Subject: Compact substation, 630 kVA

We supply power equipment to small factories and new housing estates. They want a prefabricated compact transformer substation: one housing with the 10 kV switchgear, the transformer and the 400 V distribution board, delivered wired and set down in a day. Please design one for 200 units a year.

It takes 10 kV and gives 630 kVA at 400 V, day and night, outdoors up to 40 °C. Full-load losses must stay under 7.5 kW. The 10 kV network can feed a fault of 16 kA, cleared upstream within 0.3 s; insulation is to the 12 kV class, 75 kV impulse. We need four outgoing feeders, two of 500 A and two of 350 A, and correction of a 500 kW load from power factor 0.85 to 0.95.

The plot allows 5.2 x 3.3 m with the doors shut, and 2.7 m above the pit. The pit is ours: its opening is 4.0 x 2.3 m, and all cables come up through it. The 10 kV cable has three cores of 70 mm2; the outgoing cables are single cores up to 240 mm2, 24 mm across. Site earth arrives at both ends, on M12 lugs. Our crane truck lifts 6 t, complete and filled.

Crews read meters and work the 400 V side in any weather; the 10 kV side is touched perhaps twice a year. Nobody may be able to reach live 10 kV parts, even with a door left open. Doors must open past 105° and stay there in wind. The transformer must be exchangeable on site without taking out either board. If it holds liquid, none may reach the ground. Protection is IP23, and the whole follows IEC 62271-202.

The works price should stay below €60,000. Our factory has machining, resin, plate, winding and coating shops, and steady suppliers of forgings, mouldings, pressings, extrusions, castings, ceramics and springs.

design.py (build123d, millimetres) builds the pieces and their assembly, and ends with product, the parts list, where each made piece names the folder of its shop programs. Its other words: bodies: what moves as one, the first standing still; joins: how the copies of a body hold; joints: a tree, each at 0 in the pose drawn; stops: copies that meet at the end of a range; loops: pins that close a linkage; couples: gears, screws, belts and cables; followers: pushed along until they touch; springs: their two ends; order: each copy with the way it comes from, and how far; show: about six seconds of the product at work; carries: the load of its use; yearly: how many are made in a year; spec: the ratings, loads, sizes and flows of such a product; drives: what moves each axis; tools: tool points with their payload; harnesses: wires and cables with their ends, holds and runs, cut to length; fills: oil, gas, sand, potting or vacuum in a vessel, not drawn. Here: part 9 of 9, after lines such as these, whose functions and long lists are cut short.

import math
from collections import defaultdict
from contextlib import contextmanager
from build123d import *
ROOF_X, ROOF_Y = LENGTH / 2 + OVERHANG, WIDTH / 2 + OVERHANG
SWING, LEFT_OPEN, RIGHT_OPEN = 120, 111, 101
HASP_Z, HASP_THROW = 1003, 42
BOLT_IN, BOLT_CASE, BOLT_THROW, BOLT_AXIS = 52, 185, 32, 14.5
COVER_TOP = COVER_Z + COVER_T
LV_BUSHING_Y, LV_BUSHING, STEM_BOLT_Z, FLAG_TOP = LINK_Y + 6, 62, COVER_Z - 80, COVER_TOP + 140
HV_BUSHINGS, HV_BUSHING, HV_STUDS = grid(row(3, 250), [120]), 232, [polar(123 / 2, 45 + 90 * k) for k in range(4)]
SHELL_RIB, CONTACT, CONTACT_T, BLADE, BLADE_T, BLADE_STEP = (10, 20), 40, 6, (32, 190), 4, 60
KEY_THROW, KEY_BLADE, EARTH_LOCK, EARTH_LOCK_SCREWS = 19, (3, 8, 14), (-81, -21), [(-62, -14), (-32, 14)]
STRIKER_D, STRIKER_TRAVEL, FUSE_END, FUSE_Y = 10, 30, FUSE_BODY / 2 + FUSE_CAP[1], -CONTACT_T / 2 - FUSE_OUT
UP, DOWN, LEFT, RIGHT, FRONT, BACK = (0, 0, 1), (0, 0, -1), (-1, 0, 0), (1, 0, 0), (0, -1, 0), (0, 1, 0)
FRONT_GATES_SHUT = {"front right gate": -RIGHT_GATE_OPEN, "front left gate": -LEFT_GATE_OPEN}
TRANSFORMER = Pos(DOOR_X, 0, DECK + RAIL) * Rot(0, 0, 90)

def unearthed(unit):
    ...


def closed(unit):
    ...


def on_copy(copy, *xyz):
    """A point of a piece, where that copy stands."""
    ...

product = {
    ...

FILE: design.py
    "show": [*[{"move": {gate: angle}, "seconds": 0.4} for gate, angle in FRONT_GATES_SHUT.items()],
             {"move": {"front gate lock": KEY_THROW}, "seconds": 0.2},
             {"move": {"front right leaf": -RIGHT_OPEN, "front handle": 90, "MV hasp": -HASP_THROW, "MV handle": 90, "corridor handle": 90}, "seconds": 1},
             {"move": {"front left leaf": -LEFT_OPEN, "MV left leaf": SWING, "corridor leaf": 100}, "seconds": 1.2},
             {"move": {"front handle": 0, "front hasp": HASP_THROW, "MV top bolt": -BOLT_THROW, "MV bottom bolt": -BOLT_THROW}, "seconds": 0.4},
             {"move": {"MV right leaf": SWING, "earth lock": -KEY_THROW}, "seconds": 0.8},
             {"move": {**unearthed("feeder"), "feeder switch": 0}, "seconds": 0.8},
             {"move": {**closed("incoming"), **closed("feeder")}, "seconds": 0.8},
             {"move": {"front fan": 1440, "rear fan": 1440}, "seconds": 1, "steady": True},
             {"move": {"striker L1": STRIKER_TRAVEL}, "seconds": 0.2},
             {"move": {"feeder blades": BLADE_STEP}, "seconds": 0.2}],
    "spec": {
        "size": [2 * ROOF_X, None, None],
        "grams": 5300000,
        "volts": 10000, "amps": 36.4, "hz": 50, "ka": 20, "bil_kv": 75, "watts_lost": 6800, "cooling": "ONAN", "ip": "IP23",
        "hot": {"Heater-1": 85, "Heater-2": 85},
        "flows": [{"of": "oil", "bar": 0.35, "in": on_copy("Filler pipe-1", 0, 0, 100), "out": on_copy("Tank boss-1", 0, 0, 4), "bore": 12}],
        "swap": {"pull": [-1, 0, 0], "grip": "HV fuse-1", "release": "feeder cover", "live": False, "tools": False},
        "mates": [["Cover insert-1", "tank hole 1/1250", list((TRANSFORMER * Pos(0, LV_BUSHING_Y, COVER_TOP)).position), UP],
                  ["Tank cover-1", "tank hole 24/250", list((TRANSFORMER * Pos(*HV_BUSHINGS[1], COVER_TOP)).position), UP],
                  ["HV fuse-1", "HV fuse 292"], ["Fuse clip-1", "HV clips 292", on_copy("HV fuse-1", 0, 0, 0), UP],
                  ["DIN rail-1", "DIN rail"], ["Main panel-1", "cutout 96"],
                  ["MV gland plate-1", "gland hole M32"], ["LV gland plate-1", "gland hole M32"], ["HV stem-1", "stud M12"],
                  ["Feed bar-1", "bar end 80"], ["Middle riser-1", "bar end 60"]],
    },
}
